Hand-over after the visit to the hill growers' association.

Their members pick apples from ladders on steep ground and cannot find the hands for it. They want an electric harvesting platform vehicle that levels itself and creeps along the row with the pickers and a bin on board. Each one is ordered for a single farm. Together with our other valleys I expect 40 a year.

**Ground.** Rows climb at up to 25°, and headland tracks fall sideways at up to 15°, not both at once. The floor must stay level. Mud, rain and hosing down are normal.

**Room.** The alleys allow 1,400 mm of width and 3,300 mm of length. At work the floor must open to at least 2,100 mm, each side by itself. The machine has to turn within a circle of 5 m.

**Height.** Bins come aboard at the headland, on nearly level ground, with the floor at 1,200 mm or lower. For the tree tops it must reach 2,500 mm.

**Load.** 600 kg in all: 300 kg in the middle and 150 kg on each opened side. Unladen mass is 1,400 kg, for the farm trailers.

**Driving.** 48 V battery, one eight-hour shift on a charge, and 5 km/h between fields. It is driven from either end of the floor, and can be stopped and let down from the ground, also without power.

**What it must fit.**
- Bins 1,000 mm wide, 1,200 mm long and 700 mm high, passing through from end to end
- The growers' own bin forks, which need oil and 24 V at both ends
- A tractor's coupling for 40 mm towing eyes

EN 280 applies for stability and guard rails.

We are a steel fabricator. No press dies or casting patterns can be made for 40 a year, and the same few fitters weld and assemble everything, so frames must go together in simple jigs.

# The design

**What the slope asks**

I estimate 1,460 kg empty, so 2,060 kg laden. On 25° each of four wheels needs 2,060 × 9.81 × sin 25° × 0.27 m / 4 = 576 N·m, and about 700 N·m with 10% rolling resistance. The other hard cases are a person at the edge of an opened side, and a deck that stands high while the ground falls sideways.

**Where to level**

Both tilts could sit under the deck. With the floor at 2,500 mm on 25°, a lift leaning from its foot at 510 mm would carry the load (2,500 − 510) × sin 25° = 840 mm downhill. So the whole lift pitches on a cross shaft 415 mm above ground, 30° each way, and stays upright along the row.

Roll sits halfway up, 17° each way. A second low axis would take the room of the batteries. The price is that the lower lift leans sideways: at 15°, with the roll axis at 1,094 mm, by 283 mm out of a half track of 503 mm. Height on side slopes must therefore be limited.

**Two short scissors, not one long one**

From 1,200 to 2,500 mm, one scissor working from 9° to 63° needs arms of 1,300 / (sin 63° − sin 9°) = 1,770 mm. These would lie over the axle carriers, whose plates rise to 756 mm when they rock. Pivots at about 790 mm plus 277 mm of folded height leave 133 mm for a roll joint and a deck that is itself 125 mm deep.

Two scissors fit: 1,190 mm arms below and 1,180 mm arms between roll cradle and deck. They give 764 + 986 = 1,750 mm.

- **Lower:** 1,130 kg × 9.81 × 1.175 m = 13 kN·m at the bottom. Two 40 mm cylinders at 180 bar give 45 kN × 0.58 m = 26 kN·m.
- **Upper:** 956 kg × 9.81 × 1.18 m = 11 kN·m. One 63 mm cylinder gives 56 kN × 0.29 m = 16 kN·m.

**The shaft that carries and pitches**

Two 63/25 cylinders pull on splined levers: 2 × 2,626 mm² × 18 MPa × 0.142 m = 13.4 kN·m at the end of the range. The full payload 1 m off the middle asks 5.9 kN·m. Each stub axle passes half the torque through its 68 mm neck, 6.7 kN·m / 61.5 cm³ = 109 MPa of shear, in 42CrMo4. A 95 × 12.5 mm tube joins the stubs.

Roll needs about 3.2 kN·m: 150 kg at 1.16 m, 300 kg standing 0.4 m off centre, and one 60 kg balcony run out. Two opposed 40/25 cylinders give 4.9 kN·m.

**Four wheels on the ground**

A rigid frame lifts a wheel on rough ground. Here two side beams rock 4° on the ends of the pitch shaft, and a swinging carrier at each end joins them through ball joints. One beam rises as the other falls, the tub takes the mean, and each wheel moves 77 mm up or down.

**Steering and drive at each corner**

With front steering alone at 60°, the circle is about 6.8 m. With all four wheels steered, the turning centre lies 1,125 mm from the machine's middle and the circle is 4.4 m.

The kingpin stands over the tyre, 13 mm from its middle, on a boxed leg that turns with the wheel. A 32/18 cylinder gives 550 mm² × 17 MPa × 72 mm = 670 N·m. At peak drive the tyre pushes 1,580 / 0.27 = 5.9 kN. On the 60 mm pin at its lower bearing, where a 30 mm bore still runs through it, that is 5.9 kN × 626 mm / 19.9 cm³ = 186 MPa, in 42CrMo4.

Driving two wheels would ask 1,400 N·m of each, above the 1,200 N·m of the reducer. Four motors of 14 N·m through 80:1 at 90% give 1,008 N·m each. The spring brakes hold 20 × 80 = 1,600 N·m.

**Floor that opens**

Hinged flaps would swing through the branches and have only two positions. Sliding balconies stop anywhere over 600 mm. Each runs on two channels and four track rollers. The 150 kg at the outer edge and the balcony's own weight make 1.2 kN·m about the outer rollers. That is 90 MPa in the channels if they share it, and about 160 MPa if the load stands at one end.

The balcony floors lie 51 mm below the deck, so their guards are measured from the deck. The top rails run level at 1,104 mm; at 1,100 mm over the balcony floor they would stand 51 mm too low once the balconies are in. The toe boards, 3 mm aluminium, are screwed to the corner posts and along the balcony's beam, and reach 152 mm above the deck.

Two driven chains in the floor move the bin. The end frames leave 1,116 mm between posts and 776 mm above the chains.

**Made with laser, brake, saw and lathe**

At 40 a year every frame is laser-cut plate, folded sheet and sawn section, mostly S355, welded in jigs. Pivot bosses and sleeves are turned, and bored to size once welded into their channel or arm. This asks for mostly square saw cuts, few bend radii, and shim packs at the scissor pivots instead of tight weldments. Floor panels are punched aluminium. Motor housings are turned aluminium, and their cans are spun. The outdoor steel we make is zinc-coated or painted.

Cylinders, reducers, stators and rotors, brakes, inverters, valves, batteries and chains are bought.

**Current and oil on moving joints**

Eight 6.4 V, 200 Ah lithium iron phosphate blocks (100 kg, 10 kWh) lie low in the tub; lead blocks would weigh 240 kg. They have heaters for frost, and are charged to 95%, which leaves room for the current from braking downhill. Wheel cables run through the side beams and loop from each head to its motor. A 25-link cable chain carries two hoses, a trunk cable and a release cable up the lower scissor. Above it, lines follow the arms through their pivots, so their length hardly changes.

The three stop buttons are in series. Two pull handles at the ground station let the scissors down without power.

**Building and servicing it**

1. Weld and coat the frames, then press in the bushes.
2. Fill the tub, lower in the pitch frame with its scissor, and close the bearings and covers.
3. Add side beams, carriers and the wheel modules built on the bench.
4. Join top frame, cradle, upper scissor and deck, and lift them on as one.
5. Slide in the balconies, then fit chains, end frames, desks and floor panels.
6. Open the tub again, pull cables and hoses, bleed, zero the sensors, and test stops and overload.

For service, chock pins through the rails prop both scissors.

**Check against the brief**

- **25° along:** met, 30°, but only with the lower scissor raised, in the model fully, to a floor of 1,814 mm; the least height for 25° has still to be worked out; with the floor low, the deck's ends would meet the wheel heads.
- **15° across:** the roll reaches 17°, with the floor between 1,100 and 1,300 mm, or up to 1,750 mm with the downhill balcony in. Stability there is not yet shown; these heights await the tighter limits below.
- **Width:** met with the wheels straight, 1,273 mm over the tyres; in a tight turn they reach out beyond 1,400 mm. The floor opens to 2,324 mm, each side by its own cylinder.
- **Length:** met, about 2,950 mm over the hose loops.
- **Turning circle:** met, 4.4 m.
- **Floor height:** met, 1,050 to 2,800 mm; balcony floors lie 51 mm lower. Above 5° across, full height needs the downhill balcony in; above 10° it is not available.
- **Payload 600 kg:** to be tested. Cylinders and balcony channels carry it by the sums above; arms, frames and the channels' 6 mm flanges under the track rollers have still to be loaded.
- **1,400 kg unladen:** missed by about 60 kg, though the lithium blocks save 140 kg. Before release, the frames must lose the rest plus the weight of the guards and bin stops still to come, with stability worked out again.
- **5 km/h:** met, 5.7 km/h at 56 rpm.
- **Eight-hour shift:** to be tested. The pack allows 10.2 kWh × 95% / 8 h = 1.2 kW on average; a day's driving and lifting must be added up against it.
- **Bins, towing eye:** met, with an opening of 1,116 × 776 mm and a 40 mm eye on the drawbar.
- **Fork supply:** open. Both ends have oil and 24 V, but their ISO 1724 sockets are the 12 V pattern and must become ISO 1185. The growers must say whether 9 l/min and 5 A suffice.
- **Mud, rain, hosing down:** not shown. Most electrics are IP67, but push buttons, joysticks, drum motors, cylinder sensors, batteries and power pack must be specified as sealed too.
- **Both driving places, ground stop, lowering without power:** met; on a steep slope the lower scissor lands on steel before it is fully down.
- **No dies or patterns, simple jigs:** met.
- **EN 280 stability:** to be tested. It rests on the controller's limits, which are still to be set for the lighter machine and programmed. With lead blocks and low toe boards, the limits planned so far would leave 1.1 kN·m against tipping. The lighter batteries take 140 × 9.81 × 0.503 m = 0.69 kN·m of it, and the wind on the taller toe boards 55 N × 2.85 m = 0.16 kN·m. The 0.25 kN·m left is too little for lighter frames as well, so these will ask for tighter limits.
- **EN 280 guard rails:** missed. The outer rails stand 1,104 mm above the deck and the desk hoops 1,102 mm, where 1,100 mm is asked, and the outer toe boards 152 mm, where 150 mm is asked. But both ends are open up to 784 mm for the bins, with neither middle rail nor toe board. So are an opened balcony's short ends, below the rail. Before anyone rides, deck ends need gates interlocked with lift and drive, and balcony ends need middle rails and toe boards that clear the deck's edge as the balconies slide in, and then leave the bins' way free.

Another weak spot: only friction holds a bin on its chains, so before anyone rides it needs a folding stop close to both its ends, sized for a full bin, or it could slide against the driver. The model doesn't have any of these changes yet: it still has the heavier frames, and it lacks the gates, the balcony ends' middle rails and toe boards, the bin stops and the controller's limits. The legs hang to 142 mm above ground; the growers must tell us their ruts and stones, and if these are higher, the wheels must grow. The plastic sill strips can bow between their screws in heat, and need them every 120 mm, like the chain guides, instead of 350 mm.

design.py (build123d, millimetres) builds the pieces and their assembly, and ends with product, the parts list, where each made piece names the folder of its shop programs. Its other words: bodies: what moves as one, the first standing still; joins: how the copies of a body hold; joints: a tree, each at 0 in the pose drawn; loops: pins that close a linkage; couples: gears, screws, belts and cables; cables: drawn only; order: each copy with the way it comes from, and how far; show: about six seconds of the product at work; carries: the load of its use; yearly: how many are made in a year; spec: the ratings, loads, sizes and flows of such a product; drives: what moves each axis; tools: tool points with their payload. Part 1 of 6:

FILE: design.py
"""Electric slope-levelling orchard platform with four steered wheels, two scissor lifts and two balconies.

x runs across, y along (the front is -y), z up."""

import math
from collections import defaultdict, namedtuple

from build123d import *


# ---------------------------------------------------------------- Sizes
# Plate gauges, and the inner radius of their bends
T1, T2, T3, T4, T5, T6, T8, T10, T13, T16, T19 = 1.52, 1.9, 3.04, 3.42, 4.76, 6.35, 7.94, 9.53, 12.7, 15.88, 19.05
BEND_R = {T2: 2.5, T3: 4, T4: 4, T5: 6.5, T6: 8, T10: 19}
RUN = 0.06  # a journal is this much under its bore
PRESS = 0.012  # interference of a rolling bearing on a k5 shaft
FLOAT = 0.02  # play of its outer ring in an H7 bore
CUP_PRESS = 0.035  # of a taper bearing's cup in a P7 bore
ROLLER_PLAY = 1  # of a roller in its channel; all channels are cold-drawn track sections, within 0.3 between the flanges, with root radii under 2
SLIP = 0.2  # play of a piece that is welded into a hole
END_PLAY = 0.3
LEAD = 0.8  # lead-in chamfer
CLEAR = {3: 3.4, 4: 4.5, 5: 5.5, 6: 6.6, 8: 9, 10: 11, 12: 13.5, 14: 15.5, 16: 17.5}
PITCH = {3: 0.5, 4: 0.7, 5: 0.8, 6: 1, 8: 1.25, 10: 1.5, 12: 1.75, 14: 2, 16: 2, 20: 2.5, 24: 2}
WASHER = (16, 8.4, 1.6)  # ISO 7089
RIVET_NUT = {5: (7, 12), 6: (9, 15)}  # small countersunk head: hole, length
CIRCLIP = {20: (19, 1.2, 2.1), 25: (23.9, 1.2, 2.4), 30: (28.6, 1.5, 2.8), 70: (67, 2.5, 5.3)}  # DIN 471: groove, thickness, mean width
SUNK_HEAD, SUNK = (11.2, 3.1), 1  # ISO 10642 M5, and how far it lies under a sliding face
CLEVIS = {12: (20, 4, 0), 16: (25, 4.5, 4)}  # ISO 2341: head, its height, cross hole
COVE = 1.5  # fillet at the shoulder of a journal

# Main axes and their ranges
WHEEL_D, WHEEL_W = 584, 267  # tyre 23 x 10.50-12
TYRE_SAG = 22  # all heights are those of the laden machine; the tyres are drawn round, so that it stands this much higher
WHEEL_Z = WHEEL_D / 2 - TYRE_SAG
KING_X, KING_Y = 490, 1100
AXLE_Z = 415  # pitch shaft, on which the side beams rock
STEER_IN, STEER_OUT = 60, 45
STEERED = {-1: 55, 1: -35}
ROCK = 4
PITCH_RANGE, ROLL_RANGE = 30, 17
FLOOR_LOW, FLOOR_HIGH = 1050, 2800
BALCONY_STROKE = 600
BALCONY_OUT = {-1: 265, 1: 225}

# Battery tub
TUB_X, TUB_Y, TUB_BOTTOM, TUB_TOP, TUB_RAKE = 260, 800, 225, 640, 60
TUB_IN, TUB_END, TUB_FLOOR = TUB_X - T4, TUB_Y - T10, TUB_BOTTOM + T4
BRIDGE = [(TUB_X, TUB_Y), (TUB_X, 745), (235, 745), (90, 690)]  # ties each trunnion to both sides of the tub
DRAIN_D, DRAINS = 16, [(0, 0), *[(x, y) for x in (-246, 246) for y in (-710, 710)]]  # one lies lowest on any slope
SHAFT_D, SHAFT_TUBE = 95, (12.5, 190)  # the tube between the stub axles: wall and half length
SHAFT_SPIGOT, SHAFT_BORE = (74, 40), (50, 330)  # of a stub axle, from its inner end
SHAFT_ROOT, SHAFT_BEVEL = 3, 30  # V butt weld through the whole wall, backed by the spigot and well clear of the bearing: root gap, and angle of each flank
HALF_BEARING, HALF_SCREW, HALF_SLEEVE = (160, 64, 20), (62, 30), (12, 8.4)
TUB_CABLE, TUB_HOSE, CABLE_WAY, WALL_NOTCH = (735, 580), (62, 272), 44, (62, 188, 470)  # cable ways
WALL_SCREWS, WALL_SCREW_Z = (-170, 170), 400  # valve block and converter
GUIDE_Z, GUIDE_SCREWS = (455, 575), [(x, z) for x in (-215, 215) for z in (505, 550)]
PAD, PAD_AT, PAD_SCREW = (60, 90, 12), (765, 525), 25
LID_Y, LID_NOTCH, LID_SKIRT, LID_SCREWS, LID_GAP = 70, (-168, -420), 32, (-570, -450, -90), 3
LID_X, LID_Z = TUB_X + T2 + 0.04, TUB_TOP + BEND_R[T2] + T2
LID_HANDLE, LID_HANDLES_AT = (110, 42), [(-20, -520), (-20, -170)]
COVER_Y, COVER_Z, COVER_FLANGE, COVER_LIP = (LID_Y - 30, BRIDGE[1][1] - 1), 630, 24, (-173, 14)  # over the rear bay, sunk to clear the scissors
COVER_SCREWS = [(y, COVER_Z - 15) for y in (120, 440)]
EARTH_AT, TUB_TILT_AT = (-720, 470), (-640, 415)  # earth screw, and the inclinometer that reads the ground's slope both ways
TILT_SENSOR, TILT_SCREW, ARM_TILT_AT = (52, 26, 16), 20, 200  # on one arm of each scissor
# Let down by hand on a slope, the lower scissor lands on steel: its front cross tube on two rests, or a foot or the front roll beam on the middle of a bridge or carrier
REST_Y, REST_Z, LANDING_FOOT, LANDING_FOOT_Z, CARRIER_RIB = (-740, -605), (606, 662), (40, 40, 3), (-40, 110), 22
HAND_PUMP, HAND_PUMP_AT, HAND_PUMP_SCREW, HAND_LEVER = (56, 90, 55), (660, 470), 58, (85, 250)  # outside the right wall; its lever: how high, how long

# Batteries, electrics and power pack
BATTERY = (244, 190, 275)  # 6.4 V block
BATTERY_X, BATTERY_Y, BATTERY_POLE, BATTERY_PLAY = 131, (182, 378), (90, 14), 3  # the play is on each side of each block
BATTERY_BAR, BATTERY_ROD_Y, BATTERY_ROD_L = (40, 20, 2, 480), sum(BATTERY_Y) / 2, 320
BAY_Y, BAY_SCREW, SWITCH_POLES = -606, 108, 6
INVERTER_X, CHARGER_X, SWITCH_X = (-205, -145, -85, -25, 35), 112, 200
PACK_Y, PACK_SCREWS = 605, [(x, y) for x in (-30, 30) for y in (-100, 100)]
BOARD, BOARD_SCREWS, BOARD_AT, BOARD_LIFT = (130, 76, 1.6), [(x, y) for x in (-60, 0, 60) for y in (-33, 33)], (-600, 530), 10
PLUG_X, PLUG_Y = (-46, -23, 0, 23, 46), 23  # one row for inputs and the stop button, one for the bus and the contactor
CASE, CASE_WALL, CASE_SCREWS = (156, 86, 28), 3, [(x, y) for x in (-72, 72) for y in (-36, 36)]  # of each board, and of the fuse box

# Cable chain, from the tub to the inner arms
LINK, LINK_ROOM, LINK_PITCH, LINK_STUD, LINK_X = (73, 35), (57, 25), 46, 12, -214
LINKS, END_LINK, END_LINK_SCREWS = (5, 7, 13), 50, [(x, 34) for x in (-18, 18)]  # links in the lower run, the bend and the upper run
LINK_BEND, LINK_CAMBER = 42, 0.5  # how far a link turns from the straight, one way only, and how far each of the lower run does, off its tray
TRAY_X, TRAY_Y, TRAY_SCREWS, TRAY_FLANGE, TRAY_DRAIN_Y, CHAIN_BRACKET = -166, (-440, 690), (-400, -130, 200, 500), 36, -65, (-62, 12)

# Side beams
BEAM_W, BEAM_TOP, BEAM_BOTTOM = 120, 472, 310
HEAD_TOP, HEAD_BOTTOM, HEAD_END = 726, 668, 1185
BEAM_UPPER = [(700, BEAM_TOP), (925, HEAD_TOP), (HEAD_END - T5, HEAD_TOP)]
BEAM_LOWER = [(755, BEAM_BOTTOM), (755, 435), (965, HEAD_BOTTOM), (HEAD_END - T5, HEAD_BOTTOM)]
BEAM_IN, BEAM_OUT, BEAM_CLEAR = KING_X - BEAM_W / 2, KING_X + BEAM_W / 2, BEAM_W - 2 * T5
BEAM_JOURNAL, BEAM_BUSH, BEAM_HUB_D, BEAM_BUSH_SUNK = 85, (85, 90, 40), 104, (2, 20)
BEAM_CABLE = (870, 610)
JACK_SOCKET, JACK_SOCKET_Y = (60, 60, 4), -675
HEAD_COVER, HEAD_COVER_SCREWS = (BEAM_W, 225), [(x, y) for x in (-42, 42) for y in (-120, 64)]
HEAD_COVER_Y, HEAD_ACCESS, HEAD_GLAND_X, HEAD_GLAND_Z = HEAD_END - HEAD_COVER[1] / 2 - KING_Y, 96, (6, 41), 708
KING_D, KING_FOOT_D, KING_BEARING, KING_CUP, KING_SEAL = 60, 75, (60, 95, 23), (40.7, 45.3, 17.5), (75, 95, 10)  # ISO 355 32012
KING_HOUSING_D, KING_NECK_D, KING_HOUSING_Z, KING_LOWER_Z, KING_UPPER_Z, KING_NUT, KING_PITCH = 116, 105, (615, 690), 626, 663, (80, 11), 2
KING_TOP = KING_UPPER_Z + KING_BEARING[2] + KING_NUT[1] + 1
KING_FLANGE_D, KING_WELDS, KING_COVE, KING_BORE = 130, (8, 5), 3, (30, 70)  # the flange fills plate and skin, and is bevelled for a weld to each
KING_CAP, KING_CAP_TOP = (92, 84, 32), KING_TOP + 4  # its bores over bearing, nut and magnet; it stands still, and the wheel's cables lie on it
KING_YOKE = (20, 73)  # plates that tie the housing to both walls of the head
MAGNET, MAGNET_HOLDER, SENSOR_GAP, SENSOR_SCREW = (10, 3), (30, 8), 2, 24  # the holder keeps the magnet over the steel and 10 away from it
SENSOR_Z = KING_TOP + MAGNET[1] + SENSOR_GAP
LAMP, LAMP_AT, LAMP_SCREW, LAMP_LEAD = (170, 38, 28), (1092, 698), 77, -48  # on the outside of each rear head

# Axle carriers
EAR_X, EAR_Y, EAR_Z = 392, 1031, 694
CARRIER_Z = EAR_Z - (EAR_Z - AXLE_Z) * (EAR_X / EAR_Y) ** 2  # at this height the ball joints follow both side beams without strain
EAR_TUBE, EAR_BUSH, EAR_BAR = (57, 360), (40, 46, 120), (25, 335)
CARRIER_REAR, CARRIER_FRONT = 816, EAR_Y + EAR_TUBE[0] / 2 + T8
CARRIER_TOP = EAR_Z + EAR_TUBE[0] / 2
CARRIER_VEE = [(135, 455), (275, 600)]
CARRIER_HALF, CARRIER_WINDOW = 175, (160, 41)
EAR_LUG, EAR_PIN = (50, 30, 62), (25, 80, 20, 28)  # shoulder screw ISO 7379: shoulder, its length, thread, its length
EAR_LUG_Y = EAR_Y - EAR_PIN[1] / 2
TRUNNION_D, TRUNNION_BORE, TRUNNION_COLLAR, TRUNNION_Y, CARRIER_HUB, CARRIER_BUSH = 70, 45, 86, 810, (90, 80), (70, 75, 30)
CARRIER_WEB = (70, 878)  # holds the far end of the hub: half width and place
STOP_D, STOP_R, CARRIER_EYE = 32, 160, (64, (115, 528))
SWAY = math.degrees(math.atan(EAR_Y * math.tan(math.radians(ROCK)) / EAR_X))
CHEEK_X, CHEEK, CHEEK_HOLES = 45, (130, 455, 700), [(90, 650), (90, 560)]
HITCH_D, HITCH_RING_D, HITCH_STRIP = 16, 50, (80, 490, 697)  # the rings guide the fork in the rear hitch
HITCH_GRIP = 2 * (CHEEK_X + T10)
HITCH_POST, HITCH_REACH, HITCH_NOSE = (60, 60, 4), 135, 26  # the fork swings up and down on one pin, and the drawbar sideways on the other
FACE_GUSSET, FACE_SCREWS = [(-63, 594), (-149, 497), (-63, 497)], [(-80, 620), (80, 620)]
GROUND_STOP_AT, GROUND_KEY_AT, *GROUND_BUTTONS_AT = [(x, 576) for x in (-88, -134, -176, -218)]  # ground station on the rear carrier, clear of the deck
GROUND_DISPLAY_AT, INLET_AT, HORN_AT, ISOLATOR_AT, PULLS_AT = (-104, 524), (-164, 531), (168, 522), (196, 568), [(90, 574), (140, 574)]
DISPLAY_D, ISOLATOR, STATION_WAY, CARRIER_WAY = 52, (58, 60), 630, (160, 88, (172, 626))  # a 2 inch instrument; the ways to them, and for their cables
STEP, STEP_HOLES = (40, 40, 3, 300), (11, 26, 14)
SOCKET_AT, COUPLINGS = (115, 497), [(-122, 480), (-90, 476)]
CATCH_D, CATCH_L = 44, 50

# Wheel legs
TYRE_ROOM = 20  # over the crown, for growth and mud
LEG_Z, LEG_U = WHEEL_Z + WHEEL_D / 2 + TYRE_ROOM, 136
LEG_LINE = [(-80, LEG_Z), (80, LEG_Z), (LEG_U, LEG_Z - 28), (LEG_U, WHEEL_Z - 130)]  # underside of the bent plate, inboard from the kingpin
LEG_W, LEG_R, LEG_GAP, LEG_TAPER_Z, SKIN_R = 170, 128, 12, 515, 16
DRIVE_U, WHEEL_U = LEG_U + T10, -13
STEER_ARM, STEER_Z, STEER_BALL_L = (62, 103), 641, 48
STEER_LUG, STEER_ANCHOR = (64, 36, 32), (35, 975)
SHELF = (140, 125)
RING_D, RING_BORE, RING_L, RING_STEP, GLAND_Z, GLAND_ANGLE, GLAND_Y = 250, (226, 218), 76, (240, 52), 30, 60, 18
GLAND_FLAT, GLAND_FLAT_Z = 120.5, 11  # both glands seal on one milled flat: how far from the axle, and where it begins
CAN_L, CAN_END_D, CAN_CONE, CAN_R, CAN_SCREW_Z, CAN_SEAL_Z = 180, 186, 118, 8, 62, 69
CAN_BORE, CAN_FLARE = RING_STEP[0] + 0.4, (3, 20)  # the flare leads the O-ring in, to ISO 3601-2: its length and angle
LOOP_D, LOOP_R, LOOP, LOOP_ANGLE = 10, 16, (44, 62), 92

# Wheel drive, measured inboard from the leg plate
RATIO = 80
FLANGE_D, FLANGE_T, FLANGE_PCD, FLANGE_SCREWS, PILOT_D, SPIGOT_D = 216, 10, 196, 6, 120, 90
MOTOR_D, MOTOR_L, STATOR, STATOR_Z, ROTOR_BORE, AIR_GAP_D = 176, 86, (150, 40), 30, 40, 96
SHIELD_T, SHIELD_PCD, SHIELD_SCREWS, LEAD_Z = 12, 163, 4, 76
DRIVE_BEARING, DRIVE_BEARING_Z, TAIL_BEARING, TAIL_BEARING_Z = (25, 52, 15), 2, (20, 47, 14), 79
SPRING_WASHER, SPRING_WAVES, SPRING_ROOM, SPRING_SQUEEZE = (46, 40, 0.5), 4, 2, 0.2  # the tail bearing floats against it
SPIGOT_L, OIL_SEAL, OIL_SEAL_Z = 7, (25, 42, 7), DRIVE_BEARING_Z - 1  # DIN 3760 A; it keeps the reducer's oil out of motor and brake
SPIGOT_SEAL, SPIGOT_GROOVE, SPIGOT_SEAL_Z = (87, 1.5), (87.6, 2), -4  # O-ring in the reducer's bore; its groove to ISO 3601-2: root and width
SHIELD_Z = MOTOR_L + SHIELD_T
BRAKE_Z, BRAKE, BRAKE_PCD = SHIELD_Z + T1, (148, 54.9), 132
ENCODER_Z, ENCODER_SCREW = BRAKE_Z + BRAKE[1], 32
PINION_D, SHAFT_Z, KEY, KEYWAY_W, KEY_Z = 19, (-36, 168), (6, 20), 5.98, (-22, BRAKE_Z + 11)
SUN_Z = (-61, -8)  # the reducer's sun pinion is pressed home against the shaft's shoulder, and has end room in the reducer
HUB_Z, HUB_PCD, HUB_BOLTS, HUB_PILOT, DISC_T = -141, 130, 4, 78, 6
RIM_D, RIM_W, RIM_FLANGE_D, LUGS = 304.8, 216, 337, 17

# Pitch frame and scissors
RAIL, RAIL_X, RAIL_Z, RAIL_Y = (80, 40, 7), 386, 510, (-675, 590)  # channel; its open side lies at RAIL_X
CHOCK_D, CHOCK_X, CHOCK_Y = 12, 399, (150, -225)  # a pin through each rail: stowed, and before the raised scissor's roller for service
LEVER_R, LEVER_NOSE, PITCH_ANCHOR_Y, PITCH_BUSH = 170, 28, -500, (25, 28, 19)
SPLINE, SPLINE_PLAY, SPLINE_NECK = (2.5, 30), 0.08, (68, 20)  # module and teeth, involute at 20 degrees; the neck is the hob's run-out
LEVER_HEAD, LEVER_SLIT, LEVER_SCREW_Z, AXLE_CAP_D = (26, 68), 5, 56, 96  # a pinch screw draws the lever shut on its spline
STUB_AXLE_X = (BEAM_IN - 2.5, BEAM_OUT + 1, BEAM_OUT + T19)
ARM, OUTER_WALL, ARM_L, ARM_END, FIX_Y = (70, 50, 4), 6, 1190, 32, 545  # the outer arms, on which the cylinders push, have thicker walls
LIFT_ANGLE, LIFT_TOP_ANGLE = 21, 53
ARM_CLEAR, ARM_GAP = 8, 6.5
STACK_GAP, SHIM, SHIM_D = 3, 2.5, 42  # between two weldments on one pin, and the pack of shim rings in it and under the circlip, chosen from 0 to 5 thick
PIN_D, PIN_HEAD, FLAT_HEAD, BUSH_D, SLEEVE_D, SLEEVE_L, STUB_D = 30, (37, 4.5), 3, 34, 46, 53.5, 40
ROLLER_W, ROLLER_X = 26, 5.3
CROSS_TUBE, CROSS_TUBE_AT = (48.3, 5), 110
LIFT_FOOT, LIFT_EYE, LIFT_FOOT_W, LIFT_EYE_W = (-90, 250), (ARM_L - 15, 65), 57, 28
TOP_Z = RAIL_Z + ARM_L * math.sin(math.radians(LIFT_ANGLE))
ROLL_FACES, ROLL_UP, ROLL_NOSE, ROLL_KNEE, ROLL_ARCH = (-662, 637), 158, 31, (300, 94), 49  # the inner faces of both cross beams, and their outline
ROLL_BOX, ROLL_INSET, ROLL_GUSSET = 38, 4, (70, 46)  # each is a closed box this deep, between two plates
TOP_Y = (ROLL_FACES[0] - ROLL_BOX, ROLL_FACES[1] + ROLL_BOX)
ROLL_BOSS, ROLL_SHIM, ROLL_PLAY, ROLL_BUSH = (50, ROLL_BOX + 4), 4, 0.5, (20, 23, 15)  # the shims are chosen for the two weldments, 2 to 6 thick
ROLL_Z = TOP_Z + ROLL_UP
TRACK, TRACK_X = (64, 40, 8), 215  # upper scissor
UPPER_ARM, UPPER_L, UPPER_END, UPPER_FIX_Y, FOLDED = (60, 50, 4), 1180, 28, 575, 66
UPPER_TIP, UPPER_BEVEL = 26, 15
CRADLE_Z = ROLL_Z - 3.5
CRADLE_Y = (ROLL_FACES[0] + ROLL_SHIM + ROLL_PLAY + 2 + T16, ROLL_FACES[1] - 2 - T16)
UPPER_CHOCK, CHOCK_HOLDER, CHOCK_HOLDER_Y = (27, -120), (18, 15), -200  # a pin through each cradle rail, before the raised roller: from the rail's back, and along; it is stowed in a lug
CHOCK_HOLDER_Z = CRADLE_Z + 12
CRADLE_WINDOW = (64, (145, -25))  # in the rear plate
CRADLE_NOTCH, KEEPER, KEEPER_SCREW = 66, (50, 8, 55), (32, 14)
KEEPER_Y = CRADLE_Y[0] + CRADLE_NOTCH - KEEPER[2] / 2 - 0.5
KEEL, KEEL_X, KEEL_TOP = (40, 60, 5), 48, -36  # two box beams, with the cylinder between them
KEEL_SIDE, KEEL_BOTTOM = KEEL_X + KEEL[0], KEEL_TOP - KEEL[1]
KEEL_OUT, KEEL_NOSE, KEEL_BELLY = KEEL_SIDE + T8, -140, [(130, -200), (215, -200), (320, -112)]
UPPER_FOOT, UPPER_EYE, UPPER_YOKE, UPPER_EYE_W = (175, -170), 1050, 1125, 30
ROLL_Y, ROLL_FOOT_X, ROLL_EYE_X, FORK_W = ROLL_FACES[1] - T19 / 2, 355, 41, 45  # both roll cylinders lie under the rear plate
UNIT_SCREW, ALOFT_AT = 80, (335, -75)  # of the inclinometers and the upper valve block
ALOFT_SCREWS = [(ALOFT_AT[0] + s * UNIT_SCREW, ALOFT_AT[1]) for s in (-1, 1)]

# Deck; its heights are measured from the floor
TRACK_Z = -133
TRACK_TOP = TRACK_Z + TRACK[0] / 2
TRACK_TIE_Y, TRACK_TIE_TOP = 42, -58  # over the rollers of the raised scissor
FLOOR_Z = CRADLE_Z + FOLDED - TRACK_Z
DECK_X, DECK_DEPTH, CROSS_Y, FACE_Y, NOSE_Y, NOSE_Z, NOSE_R, TAPER_Y = 558, 125, 835, 920, 1302, -22, 19, 1000
DRUM_Y, DRUM_Z, DRUM_AXLE, NOSE_SLOT = 1298, -16, 20, 10  # the drums are pulled out in slots to tension the chains, which stand 8 over the floor
FINGER_X, CHAIN_X, CHAIN_GAP, CHAIN_W, CHAIN_H, CHAIN_PITCH, SPROCKET_D = 372, 405, 16, 13, 8.2, 9.525, 39.8  # ISO 06B, 13 teeth
STRINGER, STRINGER_X, CHAIN_STRINGER_Y = (30, 40, 2.5), (-382, -190, 0, 190, 382), 1230
CHAIN_STRINGER_X = CHAIN_X + (CHAIN_GAP + STRINGER[0]) / 2
CHAIN_RAIL_H, CHAIN_GUIDE, CHAIN_GUIDE_SCREWS, RETURN_TRAY_W = 8, (15, 6), range(-1200, 1201, 120), 40  # the screws stand close, so that the guide stays flat in the sun
CHAIN_GUIDE_Z = DRUM_Z + (SPROCKET_D - CHAIN_H) / 2 - 0.1 - CHAIN_GUIDE[1]
EDGE_TUBE, EDGE_SCREW_X = (60, 40, 2), 543  # carries the floor's edge over the balcony
SILL, SILL_STRIP, SILL_SCREWS = (40, 40, 2), (36, 6, 735), range(-700, 701, 350)  # the balcony's ribs slide on it
EDGE_X, SILL_X = DECK_X - T5 - EDGE_TUBE[0] / 2, DECK_X - T5 - SILL[0] / 2
SLOT_Y, SLOT_Z = 822, (TRACK_TOP, -45)
FACE_BLOCK, FACE_BOLTS = (70, 25), (223, 262)
DECK_CABLE, DECK_WAY, FINGER_CABLE, FINGER_WAY, JUNCTION_SCREWS = (95, -24), 24, (877, -80), 32, [(-20, -36), (-180, -36)]
STRIP_Y, STRIP_X, FINGER_FLOOR_Y = 750, 595, 1274
SIDE_SCREWS = [(726, -113), (856, -55)]
GRIP_SLOT, GRIP_PITCH = (24, 8), (42, 40)  # herringbone of the floor panels
FLOOR_SCREW_Y, STRIP_SCREW_Y, FINGER_SCREW_Y = (60, 780), (-690, 0, 690), (800, 1190)

# End frames and desks
POST, POST_Y, POST_Z = (40, 60, 3), 945, (-125, 850)
CRUSH_TUBE = (20, 4.5)  # welded through a box section where a bolt passes
POST_BOLTS, POST_CABLE_Z, CABLE_BUSH_D, HOOP_SCREWS = (-25, -105), -65, 14, (785, 830)
POST_TAB, POST_TAB_SCREWS = (22, 90), (-100, -50)
POST_TAB_Y = POST_Y + (POST[1] + POST_TAB[0]) / 2
CROSS_BAR, CROSS_BAR_Z, DESK_BAR = (60, 20, 2), 784, (60, 40, 2)
GUARD_TUBE, GUARD_R, VENT_D = (26.9, 2), 60, 12  # each hollow that is galvanised is vented at both ends
GUARD_LINE = [(0, 685), (190, 685), (395, 462), (190, 240), (0, 240)]
DESK_Z = CROSS_BAR_Z + CROSS_BAR[1] + DESK_BAR[1]
HOOD_LINE = [(885, DESK_Z), (985, DESK_Z), (1062, 922), (1062, 1105), (1020, 1105)]  # its height puts the hoop's top over 1100
HOOD_X, HOOD_KNOB = 157, (40, 24, 10)
DESK_LUG, DESK_TIE_W, DESK_TIE_Y = (50, 56), 28, 8
HOOP_TUBE, HOOP_R, HOOP_Z, HOOP_LEAN, HOOP_CABLE_X = (26.9, 2.6), 55, (765, 885), 25, 90
HOOP_X = DECK_X + POST[0] - POST[2] - T6 - HOOP_TUBE[0] / 2
HOOP_AT = (HOOD_LINE[3][0] - T3 - HOOP_TUBE[0] / 2, HOOD_LINE[3][1] - T3 - HOOP_TUBE[0] / 2)
HOOP_LINE = [(s * x, y, z) for s in (-1, 1) for x, y, z in [(HOOP_X, POST_Y, HOOP_Z[0]), (HOOP_X, POST_Y, HOOP_Z[1]), (HOOP_X - HOOP_LEAN, *HOOP_AT)][::-s]]
GRAB_TUBE, GRAB_R, GRAB_LINE = (21.3, 2), 45, [(998, 1038), (897, 1020), (860, 885), (955, 860)]  # the top rail passes it with room for fingers
GRAB_X = HOOD_X + T3 + GRAB_TUBE[0] / 2
BOX_X, BOX_LINE, BOX_SCREW = 133, [(1040, 1005), (1000, 1005), (880, 945), (880, DESK_Z + T3)], (950, 905)
KNOB, KNOB_THREAD = (16, 30), 35
BOX_BOARD_Z, BOX_DISPLAY_AT, BOX_STOP_AT, BOX_STICK_AT, BOX_BUTTONS = 894, (-94, 0), (-35, 0), (75, 0), [(0, 40), (36, 40), (20, 0)]  # across, and up the slope
DESK_LOOP_X = 525

# Balconies, closed
BALCONY_TOP, BALCONY_BEAM, BALCONY_X, BALCONY_Y, BALCONY_MITRE = -54, (80, 40, 3), 562, 832, 25
SLIDE, SLIDE_Y, SLIDE_Z, SLIDE_TAIL = (43, 30, 6), {1: 785, -1: 750}, -76, -295  # channel; outer and inner lane
GUIDE_ROLLER, GUIDE_STUD, GUIDE_ROLLER_X, GUIDE_BOSS_D = (30, 15), (12, 12, 25, 1.5), (335, 535), 28  # KR 30; its stud: diameter, plain length, length, pitch
RIB, RIB_X, RIB_Y = (30, 40, 2), -70, (-686, -463, -223, 17, 257, 497, 720)  # the tails of both balconies pass each other, and stay on the sill when they are run out
BALCONY_FLOOR_X, BALCONY_FLOOR_Y, BALCONY_SCREW_X = 3, 815, 22
BALCONY_RAM_Y, BALCONY_RAM_X = 95, -230
CORNER_POST, CORNER_POST_Y, CORNER_POST_TOP = (40, 30, 2.5), 815, 657
TOE_BOARD, TOE_SCREWS, TOE_FOOT = (-108, 152), (0, 110), (-420, 0, 420)  # it laps over the balcony's beam, and is screwed to it at these places along y
LATCH, LATCH_SCREWS, LATCH_TOP, POST_SCREW_Z = (20, 2), (575, 640), 720, 262
RAILING_X, RAILING_Y = BALCONY_X + BALCONY_BEAM[1] / 2, 775
RAILING_SPIGOT_D, SPIGOT_TOP, COLLAR, RAILING_FOOT = 25, 347, (38, 12), 247
RAILING_FORK, RAILING_FORK_Z = (60, 35, 12), 620  # ties an upright to its corner post: width, slot, and reach past the upright
RAILING_TUBE, RAILING_R, RAILING_KNEE, RAILING_SCREW, TIP_L = (33.7, 3.2), 80, 730, 300, 60
BAR_TUBE, BAR_Z, COPE_D = (30, 2), (428, 692), 34
COPE_Y = RAILING_Y + (COPE_D - RAILING_TUBE[0]) / 2
SPIGOT_OFF = RAILING_TUBE[0] / 2 - RAILING_TUBE[1] - RAILING_SPIGOT_D / 2  # the screw draws the tube against its spigot, and all the play lies behind
TOP_RAIL, TOP_RAIL_R, TOP_RAIL_AT, TOP_RAIL_LEG, TOP_RAIL_DROP = (48.3, 2.6), 100, (585, 813, 1080), 520, 0  # level, and over 1100 above the deck
SADDLE, SADDLE_AT, SADDLE_SCREW = (104, 38), 150, 42

# Stowed drawbar
DRAWBAR, DRAWBAR_X, DRAWBAR_Y, DRAWBAR_HEAD = (60, 90, 3), -515, (-495, 250), (60, 60, 4, 155)
DRAWBAR_Z = BEAM_TOP + T10 + DRAWBAR[1] / 2
DRAWBAR_SCREW_Y, DRAWBAR_REST_Y, DRAWBAR_EYE, DRAWBAR_BOSS_D = -470, 395, 85, 44
TOWING_EYE, EYE_SHANK, EYE_NUT = (40, 30, 85), (30, 90), (46, 24)  # ISO 8755: bore, ring, and reach from its collar; the nut across flats, and high

# Hydraulic cylinders, made to length for 200 bar: bore, rod, tube, length closed, stroke, and from each pin to the barrel
Ram = namedtuple("Ram", "bore rod tube closed stroke tail nose")
STEER_RAM = Ram(32, 18, 40, 360, 220, 26, 34)
PITCH_RAM = Ram(63, 25, 71, 395, 210, 48, 66)
LIFT_RAM = Ram(40, 28, 50, 655, 530, 26, 32)
ROLL_RAM = Ram(40, 25, 50, 262, 104, 44, 46)
UPPER_RAM = Ram(63, 35, 73, 680, 440, 34, 46)
BALCONY_RAM = Ram(25, 16, 35, BALCONY_X - BALCONY_RAM_X, BALCONY_STROKE, 0, 80)

# What follows from these
LIFT_LOW_ANGLE = math.degrees(math.asin((TOP_Z - RAIL_Z - FLOOR_Z + FLOOR_LOW) / ARM_L))
UPPER_ANGLE = math.degrees(math.asin(FOLDED / UPPER_L))
UPPER_STROKE = FLOOR_HIGH - FLOOR_Z - (RAIL_Z + ARM_L * math.sin(math.radians(LIFT_TOP_ANGLE)) - TOP_Z)
UPPER_TOP_ANGLE = math.degrees(math.asin((FOLDED + UPPER_STROKE) / UPPER_L))
OUTER_LANE = -ARM_CLEAR - ARM[1] / 2  # middle of an arm, from the open side of its channel
INNER_LANE = OUTER_LANE - ARM[1] - ARM_GAP
LONG_SLEEVE_L = SLEEVE_L + OUTER_LANE - INNER_LANE
BOSS_L = RAIL[1] - OUTER_LANE - SLEEVE_L / 2 - STACK_GAP
LEG_SKIN = T10 + LEG_GAP
LINK_TURN = 180 / (LINKS[1] + 1)
CHAIN_HANGER = (FIX_Y - CROSS_TUBE_AT * math.cos(math.radians(LIFT_ANGLE)), TOP_Z - CROSS_TUBE_AT * math.sin(math.radians(LIFT_ANGLE)) - CROSS_TUBE[0] / 2 - T5)  # under the rear cross tube
CHAIN_TOP = (CHAIN_HANGER[0] + CHAIN_BRACKET[0] + END_LINK - 2 * END_LINK_SCREWS[0][1], CHAIN_HANGER[1] - LINK[1] / 2)  # the last hinge, and the first
CHAIN_FOOT = tuple(Vector(CHAIN_TOP) - Vector(LINKS[2], 1 / math.tan(math.radians(LINK_TURN / 2))) * LINK_PITCH + sum((Vector(polar(LINK_PITCH, -LINK_CAMBER * (k + 1))) for k in range(LINKS[0])), Vector()))[:2]
TRAY_Z = CHAIN_FOOT[1] - LINK[1] / 2
TRAY_SCREW_Z = TRAY_Z - TRAY_FLANGE + 10
FACE_BOLT_Z = -T3 - FACE_BLOCK[1] / 2 - 8
RAIL_LEG_WAY = Vector(-math.cos(math.radians(TOP_RAIL_DROP)), 0, -math.sin(math.radians(TOP_RAIL_DROP)))
TOP_RAIL_LINE = [Vector(TOP_RAIL_AT[0], y * TOP_RAIL_AT[1], TOP_RAIL_AT[2]) + RAIL_LEG_WAY * leg for y, leg in ((-1, TOP_RAIL_LEG), (-1, 0), (1, 0), (1, TOP_RAIL_LEG))]
SADDLE_CENTRE = TOP_RAIL_LINE[2] + RAIL_LEG_WAY * SADDLE_AT
RAILING_LEAN = Vector(SADDLE_CENTRE.X - RAILING_X, SADDLE_CENTRE.Y - RAILING_Y, 0).normalized()
SPIGOT_AT = Vector(RAILING_X, RAILING_Y, 0) + RAILING_LEAN * SPIGOT_OFF
SADDLE_UP = RAIL_LEG_WAY.cross(RAILING_LEAN.cross(Vector(0, 0, 1))).normalized() * -1  # square to the top rail, in the plane of the upright's bend
SADDLE_FOOT = SADDLE_CENTRE - SADDLE_UP * (TOP_RAIL[0] / 2 + T8)
UPRIGHT_TOP = ((SADDLE_FOOT - Vector(RAILING_X, RAILING_Y, 0)).dot(RAILING_LEAN), SADDLE_FOOT.Z)
UPRIGHT_WAY = (Vector(UPRIGHT_TOP) - Vector(0, RAILING_KNEE)).normalized()
UPRIGHT_LINE = [(0, RAILING_FOOT), (0, RAILING_KNEE), tuple(Vector(UPRIGHT_TOP) - UPRIGHT_WAY * TIP_L)[:2]]
TIP_MITRE = UPRIGHT_WAY.get_angle(Vector(SADDLE_UP.dot(RAILING_LEAN), SADDLE_UP.Z))

X, Y, Z = Vector(1, 0, 0), Vector(0, 1, 0), Vector(0, 0, 1)
ON_FLOOR = (Align.CENTER, Align.CENTER, Align.MIN)


# ---------------------------------------------------------------- Sketches and features that many pieces share
def aimed(at, way, across=None):
    """The place whose z points along way from at."""
    return Plane(origin=at, z_dir=way, x_dir=across).location


def polar(radius, degrees):
    return radius * math.cos(math.radians(degrees)), radius * math.sin(math.radians(degrees))


def circle_of(diameter, count, start=0):
    return [polar(diameter / 2, start + 360 * k / count) for k in range(count)]


def both_sides(half):
    """A line that is symmetric about x = 0, from its right half."""
    return [(-x, y) for x, y in half[::-1]] + list(half)


def shifted(line, gap):
    """The line moved by gap to its left."""
    ways = [(Vector(b) - Vector(a)).normalized() for a, b in zip(line, line[1:])]
    sides = [Z.cross(w) for w in (ways[0], *ways, ways[-1])]
    return [tuple(Vector(p) + (a + b) * (gap / (1 + a.dot(b))))[:2] for p, a, b in zip(line, sides, sides[1:])]


def round_off(sketch, radius, *corners):
    """Rounds the corners of a sketch that lie at the given points."""
    fillet([sketch.vertices().sort_by_distance((*p, 0))[0] for p in corners], radius)


def bends_of(line, t, r):
    """Each corner of a strip to the left of line, with its radius on the line's side and on the far side."""
    for a, b, c, far in zip(line, line[1:], line[2:], shifted(line, t)[1:]):
        turns_left = (Vector(b) - Vector(a)).cross(Vector(c) - Vector(b)).Z > 0
        yield (b, r + t * turns_left), (far, r + t * (not turns_left))


def bent_section(line, t, r=None, plane=Plane.XY):
    """Section of a bent sheet, t thick, that lies to the left of line."""
    with BuildSketch(plane) as section:
        Polygon(*line, *shifted(line, t)[::-1], align=None)
        for pair in bends_of(line, t, r or BEND_R[t]):
            for corner, radius in pair:
                round_off(section, radius, corner)
    return section.sketch


def box_section(w, h, wall):
    """Cold-formed hollow section, w along x."""
    with BuildSketch() as section:
        RectangleRounded(w, h, 1.5 * wall)
        RectangleRounded(w - 2 * wall, h - 2 * wall, 0.5 * wall, mode=Mode.SUBTRACT)
    return section.sketch


def channel_section(w, h, wall):
    """Channel with its back on the x axis, open toward +y."""
    with BuildSketch() as section:
        Rectangle(w, h, align=(Align.CENTER, Align.MIN))
        with Locations((0, wall)):
            Rectangle(w - 2 * wall, h, align=(Align.CENTER, Align.MIN), mode=Mode.SUBTRACT)
    return section.sketch


def tube_section(d, wall, plane=Plane.XY):
    with BuildSketch(plane) as section:
        Circle(d / 2)
        if wall:
            Circle(d / 2 - wall, mode=Mode.SUBTRACT)
    return section.sketch


def half_section(start, outside, inside=()):
    """Half section of a turned piece along z from start. Steps are (diameter, z where it ends); diameter 0 inside is solid."""
    def stairs(steps):
        lows = [start, *(z for _, z in steps)]
        return [(d / 2, z) for (d, high), low in zip(steps, lows) for z in (low, high)]
    with BuildSketch(Plane.XZ) as section:
        Polygon(*stairs(outside), *stairs(inside or [(0, outside[-1][1])])[::-1], align=None)
    return section.sketch


def lead_in(part, *rims, size=LEAD):
    """Chamfers the round edges (diameter, z) of a turned piece; without any, those of both end faces."""
    circles = part.edges().filter_by(GeomType.CIRCLE)
    if rims:
        chamfer([e for e in circles for d, z in rims if abs(e.radius - d / 2) < 0.01 and abs(e.arc_center.Z - z) < 0.01], size)
    else:
        levels = circles.group_by(Axis.Z)
        chamfer(levels[0] + levels[-1], size)


def cove(part, d, z, radius=COVE):
    """Rounds the inside corner between a journal and its shoulder."""
    fillet([e for e in part.edges().filter_by(GeomType.CIRCLE) if abs(e.radius - d / 2) < 0.01 and abs(e.arc_center.Z - z) < 0.01], radius)


def holes(d, *points):
    """Round holes in a sketch."""
    with Locations(*points):
        Circle(d / 2, mode=Mode.SUBTRACT)


def drill(d, way, depth, *points):
    """Holes from points along way."""
    with Locations(*[aimed(p, way) for p in points]):
        Cylinder(d / 2, depth, align=ON_FLOOR, mode=Mode.SUBTRACT)


def rod(d, way, length, *points):
    """Round bosses from points along way."""
    with Locations(*[aimed(p, way) for p in points]):
        Cylinder(d / 2, length, align=ON_FLOOR)


def block(low, high, mode=Mode.ADD):
    """A box between two corners."""
    with Locations(low):
        Box(*(b - a for a, b in zip(low, high)), align=(Align.MIN,) * 3, mode=mode)


def sunk_holes(way, depth, *points):
    """Countersunk holes for M5 from points along way."""
    with Locations(*[aimed(p, -way) for p in points]):
        CounterSinkHole(CLEAR[5] / 2, SUNK_HEAD[0] / 2 + SUNK, depth, 90)


def tangent(point, centre, radius, side):
    """Where a line from point touches a circle, on its left (1) or right (-1) as seen from the point."""
    reach = Vector(point) - Vector(centre)
    turn = math.degrees(math.atan2(reach.Y, reach.X) - side * math.acos(radius / reach.length))
    return tuple(Vector(centre) + Vector(polar(radius, turn)))[:2]


def lug_outline(left, right, centre, radius):
    """From a straight foot, left to right, two flanks that run into a round nose about centre."""
    side = 1 if (Vector(right) - Vector(left)).cross(Vector(centre) - Vector(left)).Z > 0 else -1
    Polygon(left, right, tangent(right, centre, radius, -side), tangent(left, centre, radius, side), align=None)
    with Locations(centre):
        Circle(radius)


def link_outline(first, second):
    """Two circles (centre, radius) and the tangents between them."""
    (a, big), (b, small) = first, second
    reach = Vector(b) - Vector(a)
    turns = [math.degrees(math.atan2(reach.Y, reach.X) + s * math.acos((big - small) / reach.length)) for s in (1, -1)]
    rims = [[tuple(Vector(c) + Vector(polar(r, t)))[:2] for t in turns] for c, r in (first, second)]
    Polygon(*rims[0], *rims[1][::-1], align=None)
    for centre, radius in (first, second):
        with Locations(centre):
            Circle(radius)


def bent_tube(line, radius, d, wall=0):
    """Sweeps a tube or rod along line, with bends of that centre-line radius."""
    with BuildLine() as path:
        FilletPolyline(*line, radius=radius)
    start = Plane(origin=Vector(line[0]), z_dir=Vector(line[1]) - Vector(line[0]))
    sweep(tube_section(d, wall, start), path.wire())


def staple_line(w, h):
    return [(-w / 2, 0), (-w / 2, h), (w / 2, h), (w / 2, 0)]


def grip_slots(size, margin):
    """Herringbone of a floor panel: for the columns that lean each way, their angle, first slot, and counts across and along."""
    counts = [int((size[k] - margin[k] - margin[k + 2]) / GRIP_PITCH[k]) + 1 for k in (0, 1)]
    first = [margin[k] + (size[k] - margin[k] - margin[k + 2] - (counts[k] - 1) * GRIP_PITCH[k]) / 2 for k in (0, 1)]
    return [(angle, (first[0] + k * GRIP_PITCH[0], first[1]), ((counts[0] + 1 - k) // 2, counts[1])) for k, angle in enumerate((45, 135))]


# ---------------------------------------------------------------- Battery tub
def tub_side(service):
    low, lid_z = TUB_BOTTOM - 6, TUB_TOP - LID_SKIRT / 2 - 3
    with BuildPart() as side:
        with BuildSketch():
            Polygon(*both_sides([(TUB_END - TUB_RAKE + 5, low), (TUB_Y, low + TUB_RAKE + 8), (TUB_Y, TUB_TOP)]), align=None)
            with Locations((0, TUB_TOP)):  # the pitch shaft is lowered into this slot
                SlotCenterToCenter(2 * (TUB_TOP - AXLE_Z), SHAFT_D + 4, rotation=90, mode=Mode.SUBTRACT)
            holes(CLEAR[8], *[(y * HALF_SCREW[0], AXLE_Z + z * HALF_SCREW[1]) for y in (-1, 1) for z in (-1, 1)])
            holes(CABLE_WAY, TUB_HOSE, *both_sides([TUB_CABLE]))
            holes(CLEAR[3], *[(BOARD_AT[0] + y, BOARD_AT[1] + z) for y, z in CASE_SCREWS])
            holes(5, *[(y, lid_z) for y in LID_SCREWS if service or y < LID_NOTCH[1]])
            if service:
                holes(5, EARTH_AT)
                holes(CLEAR[5], *COVER_SCREWS)
                holes(6, *[(TUB_TILT_AT[0] + s * UNIT_SCREW, TUB_TILT_AT[1]) for s in (-1, 1)])
                holes(CABLE_WAY, HAND_PUMP_AT)
                holes(CLEAR[8], *[(HAND_PUMP_AT[0], HAND_PUMP_AT[1] + s * HAND_PUMP_SCREW) for s in (-1, 1)])
            else:
                holes(5, *[(y, TRAY_SCREW_Z) for y in TRAY_SCREWS])
        extrude(amount=T4)
    return side.part


def make_tub_side():
    return tub_side(service=False)


def make_service_side():
    """The tub's right side, with the hand pump."""
    return tub_side(service=True)


def make_scissor_rest():
    with BuildPart() as rest:
        with BuildSketch():
            with Locations((sum(REST_Y) / 2, sum(REST_Z) / 2)):
                RectangleRounded(REST_Y[1] - REST_Y[0], REST_Z[1] - REST_Z[0], 8)
        extrude(amount=T6)
    return rest.part

def make_tub_floor():
    line = both_sides([(TUB_END - TUB_RAKE, TUB_BOTTOM), (TUB_END, TUB_BOTTOM + TUB_RAKE)])
    with BuildPart() as floor:
        extrude(bent_section(line, T4, plane=Plane.YZ), TUB_IN, both=True)
        drill(5, Z, T4, *[(x, BAY_Y + y * BAY_SCREW, TUB_BOTTOM) for x in (*INVERTER_X, CHARGER_X, SWITCH_X) for y in (-1, 1)])
        drill(CLEAR[8], Z, T4, *[(x, PACK_Y + y, TUB_BOTTOM) for x, y in PACK_SCREWS])
        drill(CLEAR[8], Z, T4, *[(0, y * BATTERY_ROD_Y, TUB_BOTTOM) for y in (-1, 1)])
        drill(DRAIN_D, Z, T4, *[(x, y, TUB_BOTTOM) for x, y in DRAINS])
    return floor.part


def make_tub_wall():
    inner, outer, sill = WALL_NOTCH
    with BuildPart() as wall:
        with BuildSketch() as outline:
            Polygon(*both_sides([(TUB_IN, TUB_BOTTOM + TUB_RAKE - 8), (TUB_IN, TUB_TOP), (outer, TUB_TOP), (outer, sill)]), align=None)
            lug_outline((-inner, sill), (inner, sill), (0, CARRIER_Z), 48)
            round_off(outline, 30, *both_sides([(inner, sill), (outer, sill)]))
            holes(TRUNNION_D + SLIP, (0, CARRIER_Z))
            holes(STOP_D + SLIP, (0, CARRIER_Z - STOP_R))
            holes(10, *GUIDE_SCREWS)
            holes(8, *[(x, WALL_SCREW_Z) for x in WALL_SCREWS])
        extrude(amount=T10)
    return wall.part


def make_tub_bridge():
    """Lies on the wall and both sides, and takes the steering's side force and yaw from the trunnion in its own plane."""
    with BuildPart() as bridge:
        with BuildSketch():
            Polygon(*BRIDGE, *[(-x, y) for x, y in BRIDGE[::-1]], align=None)
            for half, y in ((TRUNNION_D / 2 - SLIP, BRIDGE[1][1]), (49.5, TUB_END)):  # round the trunnion and the wall's tongue
                with Locations((0, y)):
                    Rectangle(2 * half, TUB_Y, align=(Align.CENTER, Align.MIN), mode=Mode.SUBTRACT)
        extrude(amount=T10)
    return bridge.part


def make_trunnion():
    groove, thick, _ = CIRCLIP[TRUNNION_D]
    collar, journal = TRUNNION_Y - TUB_Y, TRUNNION_D - RUN
    clip = collar + CARRIER_HUB[1] + 2 * END_PLAY
    with BuildPart() as trunnion:
        revolve(half_section(BRIDGE[1][1] - TUB_Y, [(TRUNNION_D, 0), (TRUNNION_COLLAR, collar), (journal, clip), (groove, clip + thick + 0.15), (journal, clip + 7)], [(TRUNNION_BORE, clip + 7)]), Axis.Z)
        lead_in(trunnion, (TRUNNION_D, BRIDGE[1][1] - TUB_Y), (journal, clip + 7))
    return trunnion.part


def make_stop_pin():
    with BuildPart() as pin:
        Cylinder(STOP_D / 2, CARRIER_REAR + T8 + 6 - TUB_END, align=ON_FLOOR)
        lead_in(pin)
    return pin.part


def make_guide_beam():
    """Galvanised cross bar whose turned-in ends carry the pads that guide the side beams."""
    tip, (low, high) = BEAM_IN - PAD[2] - 0.5, GUIDE_Z
    line = both_sides([(tip, TUB_Y + T6), (tip, PAD_AT[0] - PAD[0] / 2)])[::-1]
    with BuildPart() as beam:
        extrude(bent_section(line, T6, plane=Plane.XY.offset(low)), high - low)
        with BuildSketch(Plane.XZ):
            Polygon(*both_sides([(150, low), (370, PAD_AT[1] - PAD[1] / 2), (BEAM_IN, PAD_AT[1] - PAD[1] / 2), (BEAM_IN, high)]), align=None)
        extrude(amount=-CARRIER_REAR, mode=Mode.INTERSECT)
        drill(CLEAR[10], Y, T6, *[(x, TUB_Y, z) for x, z in GUIDE_SCREWS])
        drill(STOP_D + 14, Y, T6, (0, TUB_Y, CARRIER_Z - STOP_R))
        for s in (-1, 1):
            drill(CLEAR[4], -X * s, T6, *[(s * tip, PAD_AT[0] - 8, PAD_AT[1] + z * PAD_SCREW) for z in (-1, 1)])
    return beam.part


def make_guide_pad():
    with BuildPart() as pad:
        with BuildSketch():
            RectangleRounded(PAD[0], PAD[1], 8)
            holes(4, *[(-8, z * PAD_SCREW) for z in (-1, 1)])
        extrude(amount=PAD[2])
    return pad.part


def make_bearing_half():
    w, h, t = HALF_BEARING
    with BuildPart() as half:
        with BuildSketch() as outline:
            Polygon((-w / 2, 0.1), (w / 2, 0.1), (w / 2, h), (-w / 2, h), align=None)
            round_off(outline, 10, (-w / 2, h), (w / 2, h))
            holes(SHAFT_D + 0.4, (0, 0))
            holes(HALF_SLEEVE[0] + 0.1, *both_sides([HALF_SCREW]))
        extrude(amount=t)
    return half.part


def make_lid():
    edge, top = LID_X, LID_Z
    with BuildPart() as lid:
        extrude(bent_section(both_sides([(edge, top), (edge, TUB_TOP - LID_SKIRT)])[::-1], T2, plane=Plane.XZ.offset(-LID_Y)), BRIDGE[1][1] - LID_GAP + LID_Y, dir=-Y)
        with BuildSketch():  # the front edge follows the bridge
            Polygon(*both_sides([(x, LID_GAP - y) for x, y in BRIDGE[:1:-1]]), align=None)
        extrude(amount=top, dir=Z, mode=Mode.SUBTRACT)
        block((-edge, LID_NOTCH[1], 0), (LID_NOTCH[0], LID_Y, top), Mode.SUBTRACT)  # for the cable chain
        for x in (-edge, TUB_IN):  # for the scissor's rests
            block((x, -TUB_Y, 0), (x + edge - TUB_IN, REST_Y[1] + 2 * LID_GAP, top), Mode.SUBTRACT)
        drill(CLEAR[5], X, 2 * edge, *[(-edge, y, TUB_TOP - LID_SKIRT / 2 - 3) for y in LID_SCREWS])
    return lid.part


def make_rear_cover():
    """Lies on the chain tray's inner wall, under the edges of lid and bridge."""
    line = [(TUB_IN, COVER_Z - COVER_FLANGE), (TUB_IN, COVER_Z), (COVER_LIP[0], COVER_Z), (COVER_LIP[0], COVER_Z - COVER_LIP[1])]
    with BuildPart() as cover:
        extrude(bent_section(line, T2, plane=Plane.XZ.offset(-COVER_Y[0])), COVER_Y[1] - COVER_Y[0], dir=Y)
        drill(RIVET_NUT[5][0], -X, T2, *[(TUB_IN, y, z) for y, z in COVER_SCREWS])
    return cover.part


def make_lid_handle():
    with BuildPart() as handle:
        bent_tube(staple_line(*LID_HANDLE), LOOP_R, LOOP_D)
    return handle.part


def make_chain_tray():
    """A trough along the tub's left side, from under the lid to the bridge; the cable chain lies in it, over the batteries."""
    line = [(-TUB_IN + T2, TRAY_Z - TRAY_FLANGE), (-TUB_IN + T2, TRAY_Z - T2), (TRAY_X + T2, TRAY_Z - T2), (TRAY_X + T2, COVER_Z - T2)]
    with BuildPart() as tray:
        extrude(bent_section(line, T2, plane=Plane.XZ.offset(-TRAY_Y[0])), TRAY_Y[1] - TRAY_Y[0], dir=Y)
        drill(CLEAR[5], X, T2, *[(-TUB_IN, y, TRAY_SCREW_Z) for y in TRAY_SCREWS])
        drill(RIVET_NUT[5][0], -Z, T2, *[(LINK_X + x, CHAIN_FOOT[0] + y, TRAY_Z) for x, y in END_LINK_SCREWS])
        drill(DRAIN_D, -Z, T2, (LINK_X, TRAY_DRAIN_Y, TRAY_Z))  # between the front and rear batteries
    return tray.part


def make_chain_bracket():
    with BuildPart() as bracket:
        with BuildSketch():
            with Locations((0, sum(CHAIN_BRACKET) / 2)):
                RectangleRounded(LINK[0], CHAIN_BRACKET[1] - CHAIN_BRACKET[0], 5)
            holes(5, *[(x, CHAIN_TOP[0] - CHAIN_HANGER[0] + y) for x, y in END_LINK_SCREWS])
        extrude(amount=T5)
    return bracket.part


def make_battery_cradle():
    """Lies between and around four blocks."""
    web, reach, half = BATTERY_X - BATTERY[0] / 2 - BATTERY_PLAY, 200, BATTERY_Y[1] - BATTERY_ROD_Y + BATTERY[1] / 2 + BATTERY_PLAY
    with BuildPart() as cradle:
        with BuildSketch():
            Rectangle(2 * web, 2 * half)
            with Locations((0, -half - 6), (0, half + 6)):
                Rectangle(2 * reach, 12)
            Circle(10)
            holes(CLEAR[8], (0, 0))
        extrude(amount=T3)
    return cradle.part


def make_battery_bar():
    w, h, wall, length = BATTERY_BAR
    with BuildPart() as bar:
        extrude(box_section(w, h, wall), length / 2, both=True)
        drill(CLEAR[8], Y, h, (0, -h / 2, 0))
    return bar.part


def make_control_board():
    """CAN input and output board: one is the vehicle controller, and one sits in each desk; each lies in a sealed case."""
    with BuildPart() as board:
        with BuildSketch():
            RectangleRounded(BOARD[0], BOARD[1], 3)
            holes(3.2, *BOARD_SCREWS)
        extrude(amount=BOARD[2])
    return board.part


# ---------------------------------------------------------------- Side beams
def beam_plate(cable_ways):
    upper, lower = both_sides(BEAM_UPPER)[::-1], both_sides(BEAM_LOWER)
    with BuildPart() as plate:
        with BuildSketch() as outline:
            Polygon(*lower, *upper, align=None)
            for line in (upper, lower):
                for (corner, radius), _ in bends_of(line, T5, BEND_R[T5]):
                    round_off(outline, radius, corner)
            holes(BEAM_HUB_D + SLIP, (0, AXLE_Z))
            if cable_ways:
                holes(CABLE_WAY, *both_sides([BEAM_CABLE]))
            else:
                holes(4, *[(LAMP_AT[0] + s * LAMP_SCREW, LAMP_AT[1]) for s in (-1, 1)])
                holes(10, (LAMP_AT[0] + LAMP_LEAD, LAMP_AT[1]))
        extrude(amount=T5)
    return plate.part


def make_beam_outer_plate():
    return beam_plate(cable_ways=False)


def make_beam_inner_plate():
    return beam_plate(cable_ways=True)


def make_beam_top():
    with BuildPart() as strip:
        extrude(bent_section(both_sides(BEAM_UPPER)[::-1], T5, plane=Plane.YZ), BEAM_CLEAR / 2, both=True)
        for end in (-1, 1):
            drill(HEAD_ACCESS, -Z, T5, (0, end * KING_Y, HEAD_TOP))
            drill(5, -Z, T5, *[(x, end * (KING_Y + y), HEAD_TOP) for x, y in HEAD_COVER_SCREWS])
    return strip.part


def make_beam_bottom():
    with BuildPart() as strip:
        extrude(bent_section(both_sides(BEAM_LOWER), T5, plane=Plane.YZ), BEAM_CLEAR / 2, both=True)
        drill(KING_NECK_D + SLIP, Z, T5, *[(0, end * KING_Y, HEAD_BOTTOM) for end in (-1, 1)])
        drill(12, Z, T5, *[(0, end * 725, BEAM_BOTTOM) for end in (-1, 1)])  # drains
    return strip.part


def make_beam_end():
    with BuildPart() as plate:
        with BuildSketch():
            Polygon(*both_sides([(BEAM_W / 2, HEAD_BOTTOM), (BEAM_W / 2, HEAD_TOP)]), align=None)
            holes(25, *[(x, HEAD_GLAND_Z) for x in HEAD_GLAND_X])  # cable glands M25 x 1.5
        extrude(amount=T5)
    return plate.part


def make_beam_hub():
    with BuildPart() as hub:
        revolve(half_section(0, [(BEAM_HUB_D, BEAM_W + 2.5)], [(BEAM_BUSH[1], BEAM_W + 2.5)]), Axis.Z)
        lead_in(hub)
    return hub.part


def make_kingpin_housing():
    (low, high), seat, width = KING_HOUSING_Z, KING_BEARING[1] - CUP_PRESS, KING_BEARING[2]
    with BuildPart() as housing:
        revolve(half_section(low, [(KING_HOUSING_D, HEAD_BOTTOM), (KING_NECK_D, high)], [(seat, KING_LOWER_Z + width), (KING_BEARING[1] - 9, KING_UPPER_Z), (seat, high)]), Axis.Z)
        lead_in(housing)
    return housing.part


def make_kingpin_yoke():
    near, far = KING_YOKE
    with BuildPart() as yoke:
        with BuildSketch():
            with Locations((0, (near + far) / 2)):
                Rectangle(BEAM_CLEAR, far - near)
            holes(KING_NECK_D + SLIP, (0, 0))
        extrude(amount=T16)
    return yoke.part


def make_ear_lug():
    w, t, length = EAR_LUG
    with BuildPart() as lug:
        Box(w, t, length, align=ON_FLOOR)
        drill(EAR_PIN[2], Y, t, (0, -t / 2, BEAM_IN - EAR_X))
    return lug.part


def make_pitch_lug():
    with BuildPart() as lug:
        with BuildSketch():
            lug_outline((-55, BEAM_BOTTOM + 45), (75, BEAM_BOTTOM + 45), (0, AXLE_Z - LEVER_R), LEVER_NOSE)
            holes(PITCH_BUSH[1], (0, AXLE_Z - LEVER_R))
        extrude(amount=T19)
    return lug.part


def make_jack_socket():
    with BuildPart() as socket:
        extrude(box_section(*JACK_SOCKET), BEAM_CLEAR / 2, both=True)
    return socket.part


def make_head_cover():
    with BuildPart() as cover:
        with BuildSketch():
            with Locations((0, HEAD_COVER_Y)):
                RectangleRounded(*HEAD_COVER, 6)
            holes(CLEAR[5], *HEAD_COVER_SCREWS)
            holes(CLEAR[3], (0, -SENSOR_SCREW), (0, SENSOR_SCREW))
        extrude(amount=T3)
    return cover.part


def make_drawbar():
    """Its plain end goes between the jaws of the rear hitch's fork. The machine is towed at a walk, with its reducers disconnected, and steered from its desk."""
    w, h, wall = DRAWBAR
    with BuildPart() as bar:
        extrude(box_section(w, h, wall), DRAWBAR_Y[1] - DRAWBAR_Y[0])
        drill(CLEAR[HITCH_D], Y, h, (0, -h / 2, DRAWBAR_EYE))
        drill(CLEAR[8], Y, wall, (0, -h / 2, DRAWBAR_SCREW_Y - DRAWBAR_Y[0]))
        drill(16, -Y, wall, (0, h / 2, DRAWBAR_SCREW_Y - DRAWBAR_Y[0]))
    return bar.part


def make_drawbar_head():
    w, h, wall, length = DRAWBAR_HEAD
    with BuildPart() as head:
        extrude(box_section(w, h, wall), length)
        drill(30, Y, h, (0, -h / 2, DRAWBAR[1] / 2))
        drill(DRAWBAR_BOSS_D, Y, h, (0, -h / 2, length - 30))
    return head.part


def make_drawbar_pin():
    """Holds the stowed drawbar's head in its rest."""
    with BuildPart() as pin:
        revolve(half_section(-DRAWBAR_HEAD[1], [(30 - SLIP, 0), (44, 45), (25, 100)]), Axis.Z)
        lead_in(pin)
    return pin.part


def make_drawbar_boss():
    """Welded through the head; the towing eye is drawn tight on it."""
    with BuildPart() as boss:
        revolve(half_section(0, [(DRAWBAR_BOSS_D - SLIP, DRAWBAR_HEAD[1])], [(EYE_SHANK[0] + SLIP, DRAWBAR_HEAD[1])]), Axis.Z)
        lead_in(boss)
    return boss.part


def make_drawbar_rest():
    line = [(0, 100), (0, 0), (60, 0)]
    with BuildPart() as rest:
        extrude(bent_section(line, T5, plane=Plane.YZ), 25, both=True)
        drill(25.5, Y, T5, (0, 0, DRAWBAR_Z - BEAM_TOP))
    return rest.part


def make_drawbar_pad():
    with BuildPart() as pad:
        with BuildSketch():
            RectangleRounded(50, 60, 8)
            holes(8, (0, 0))
        extrude(amount=T10)
    return pad.part
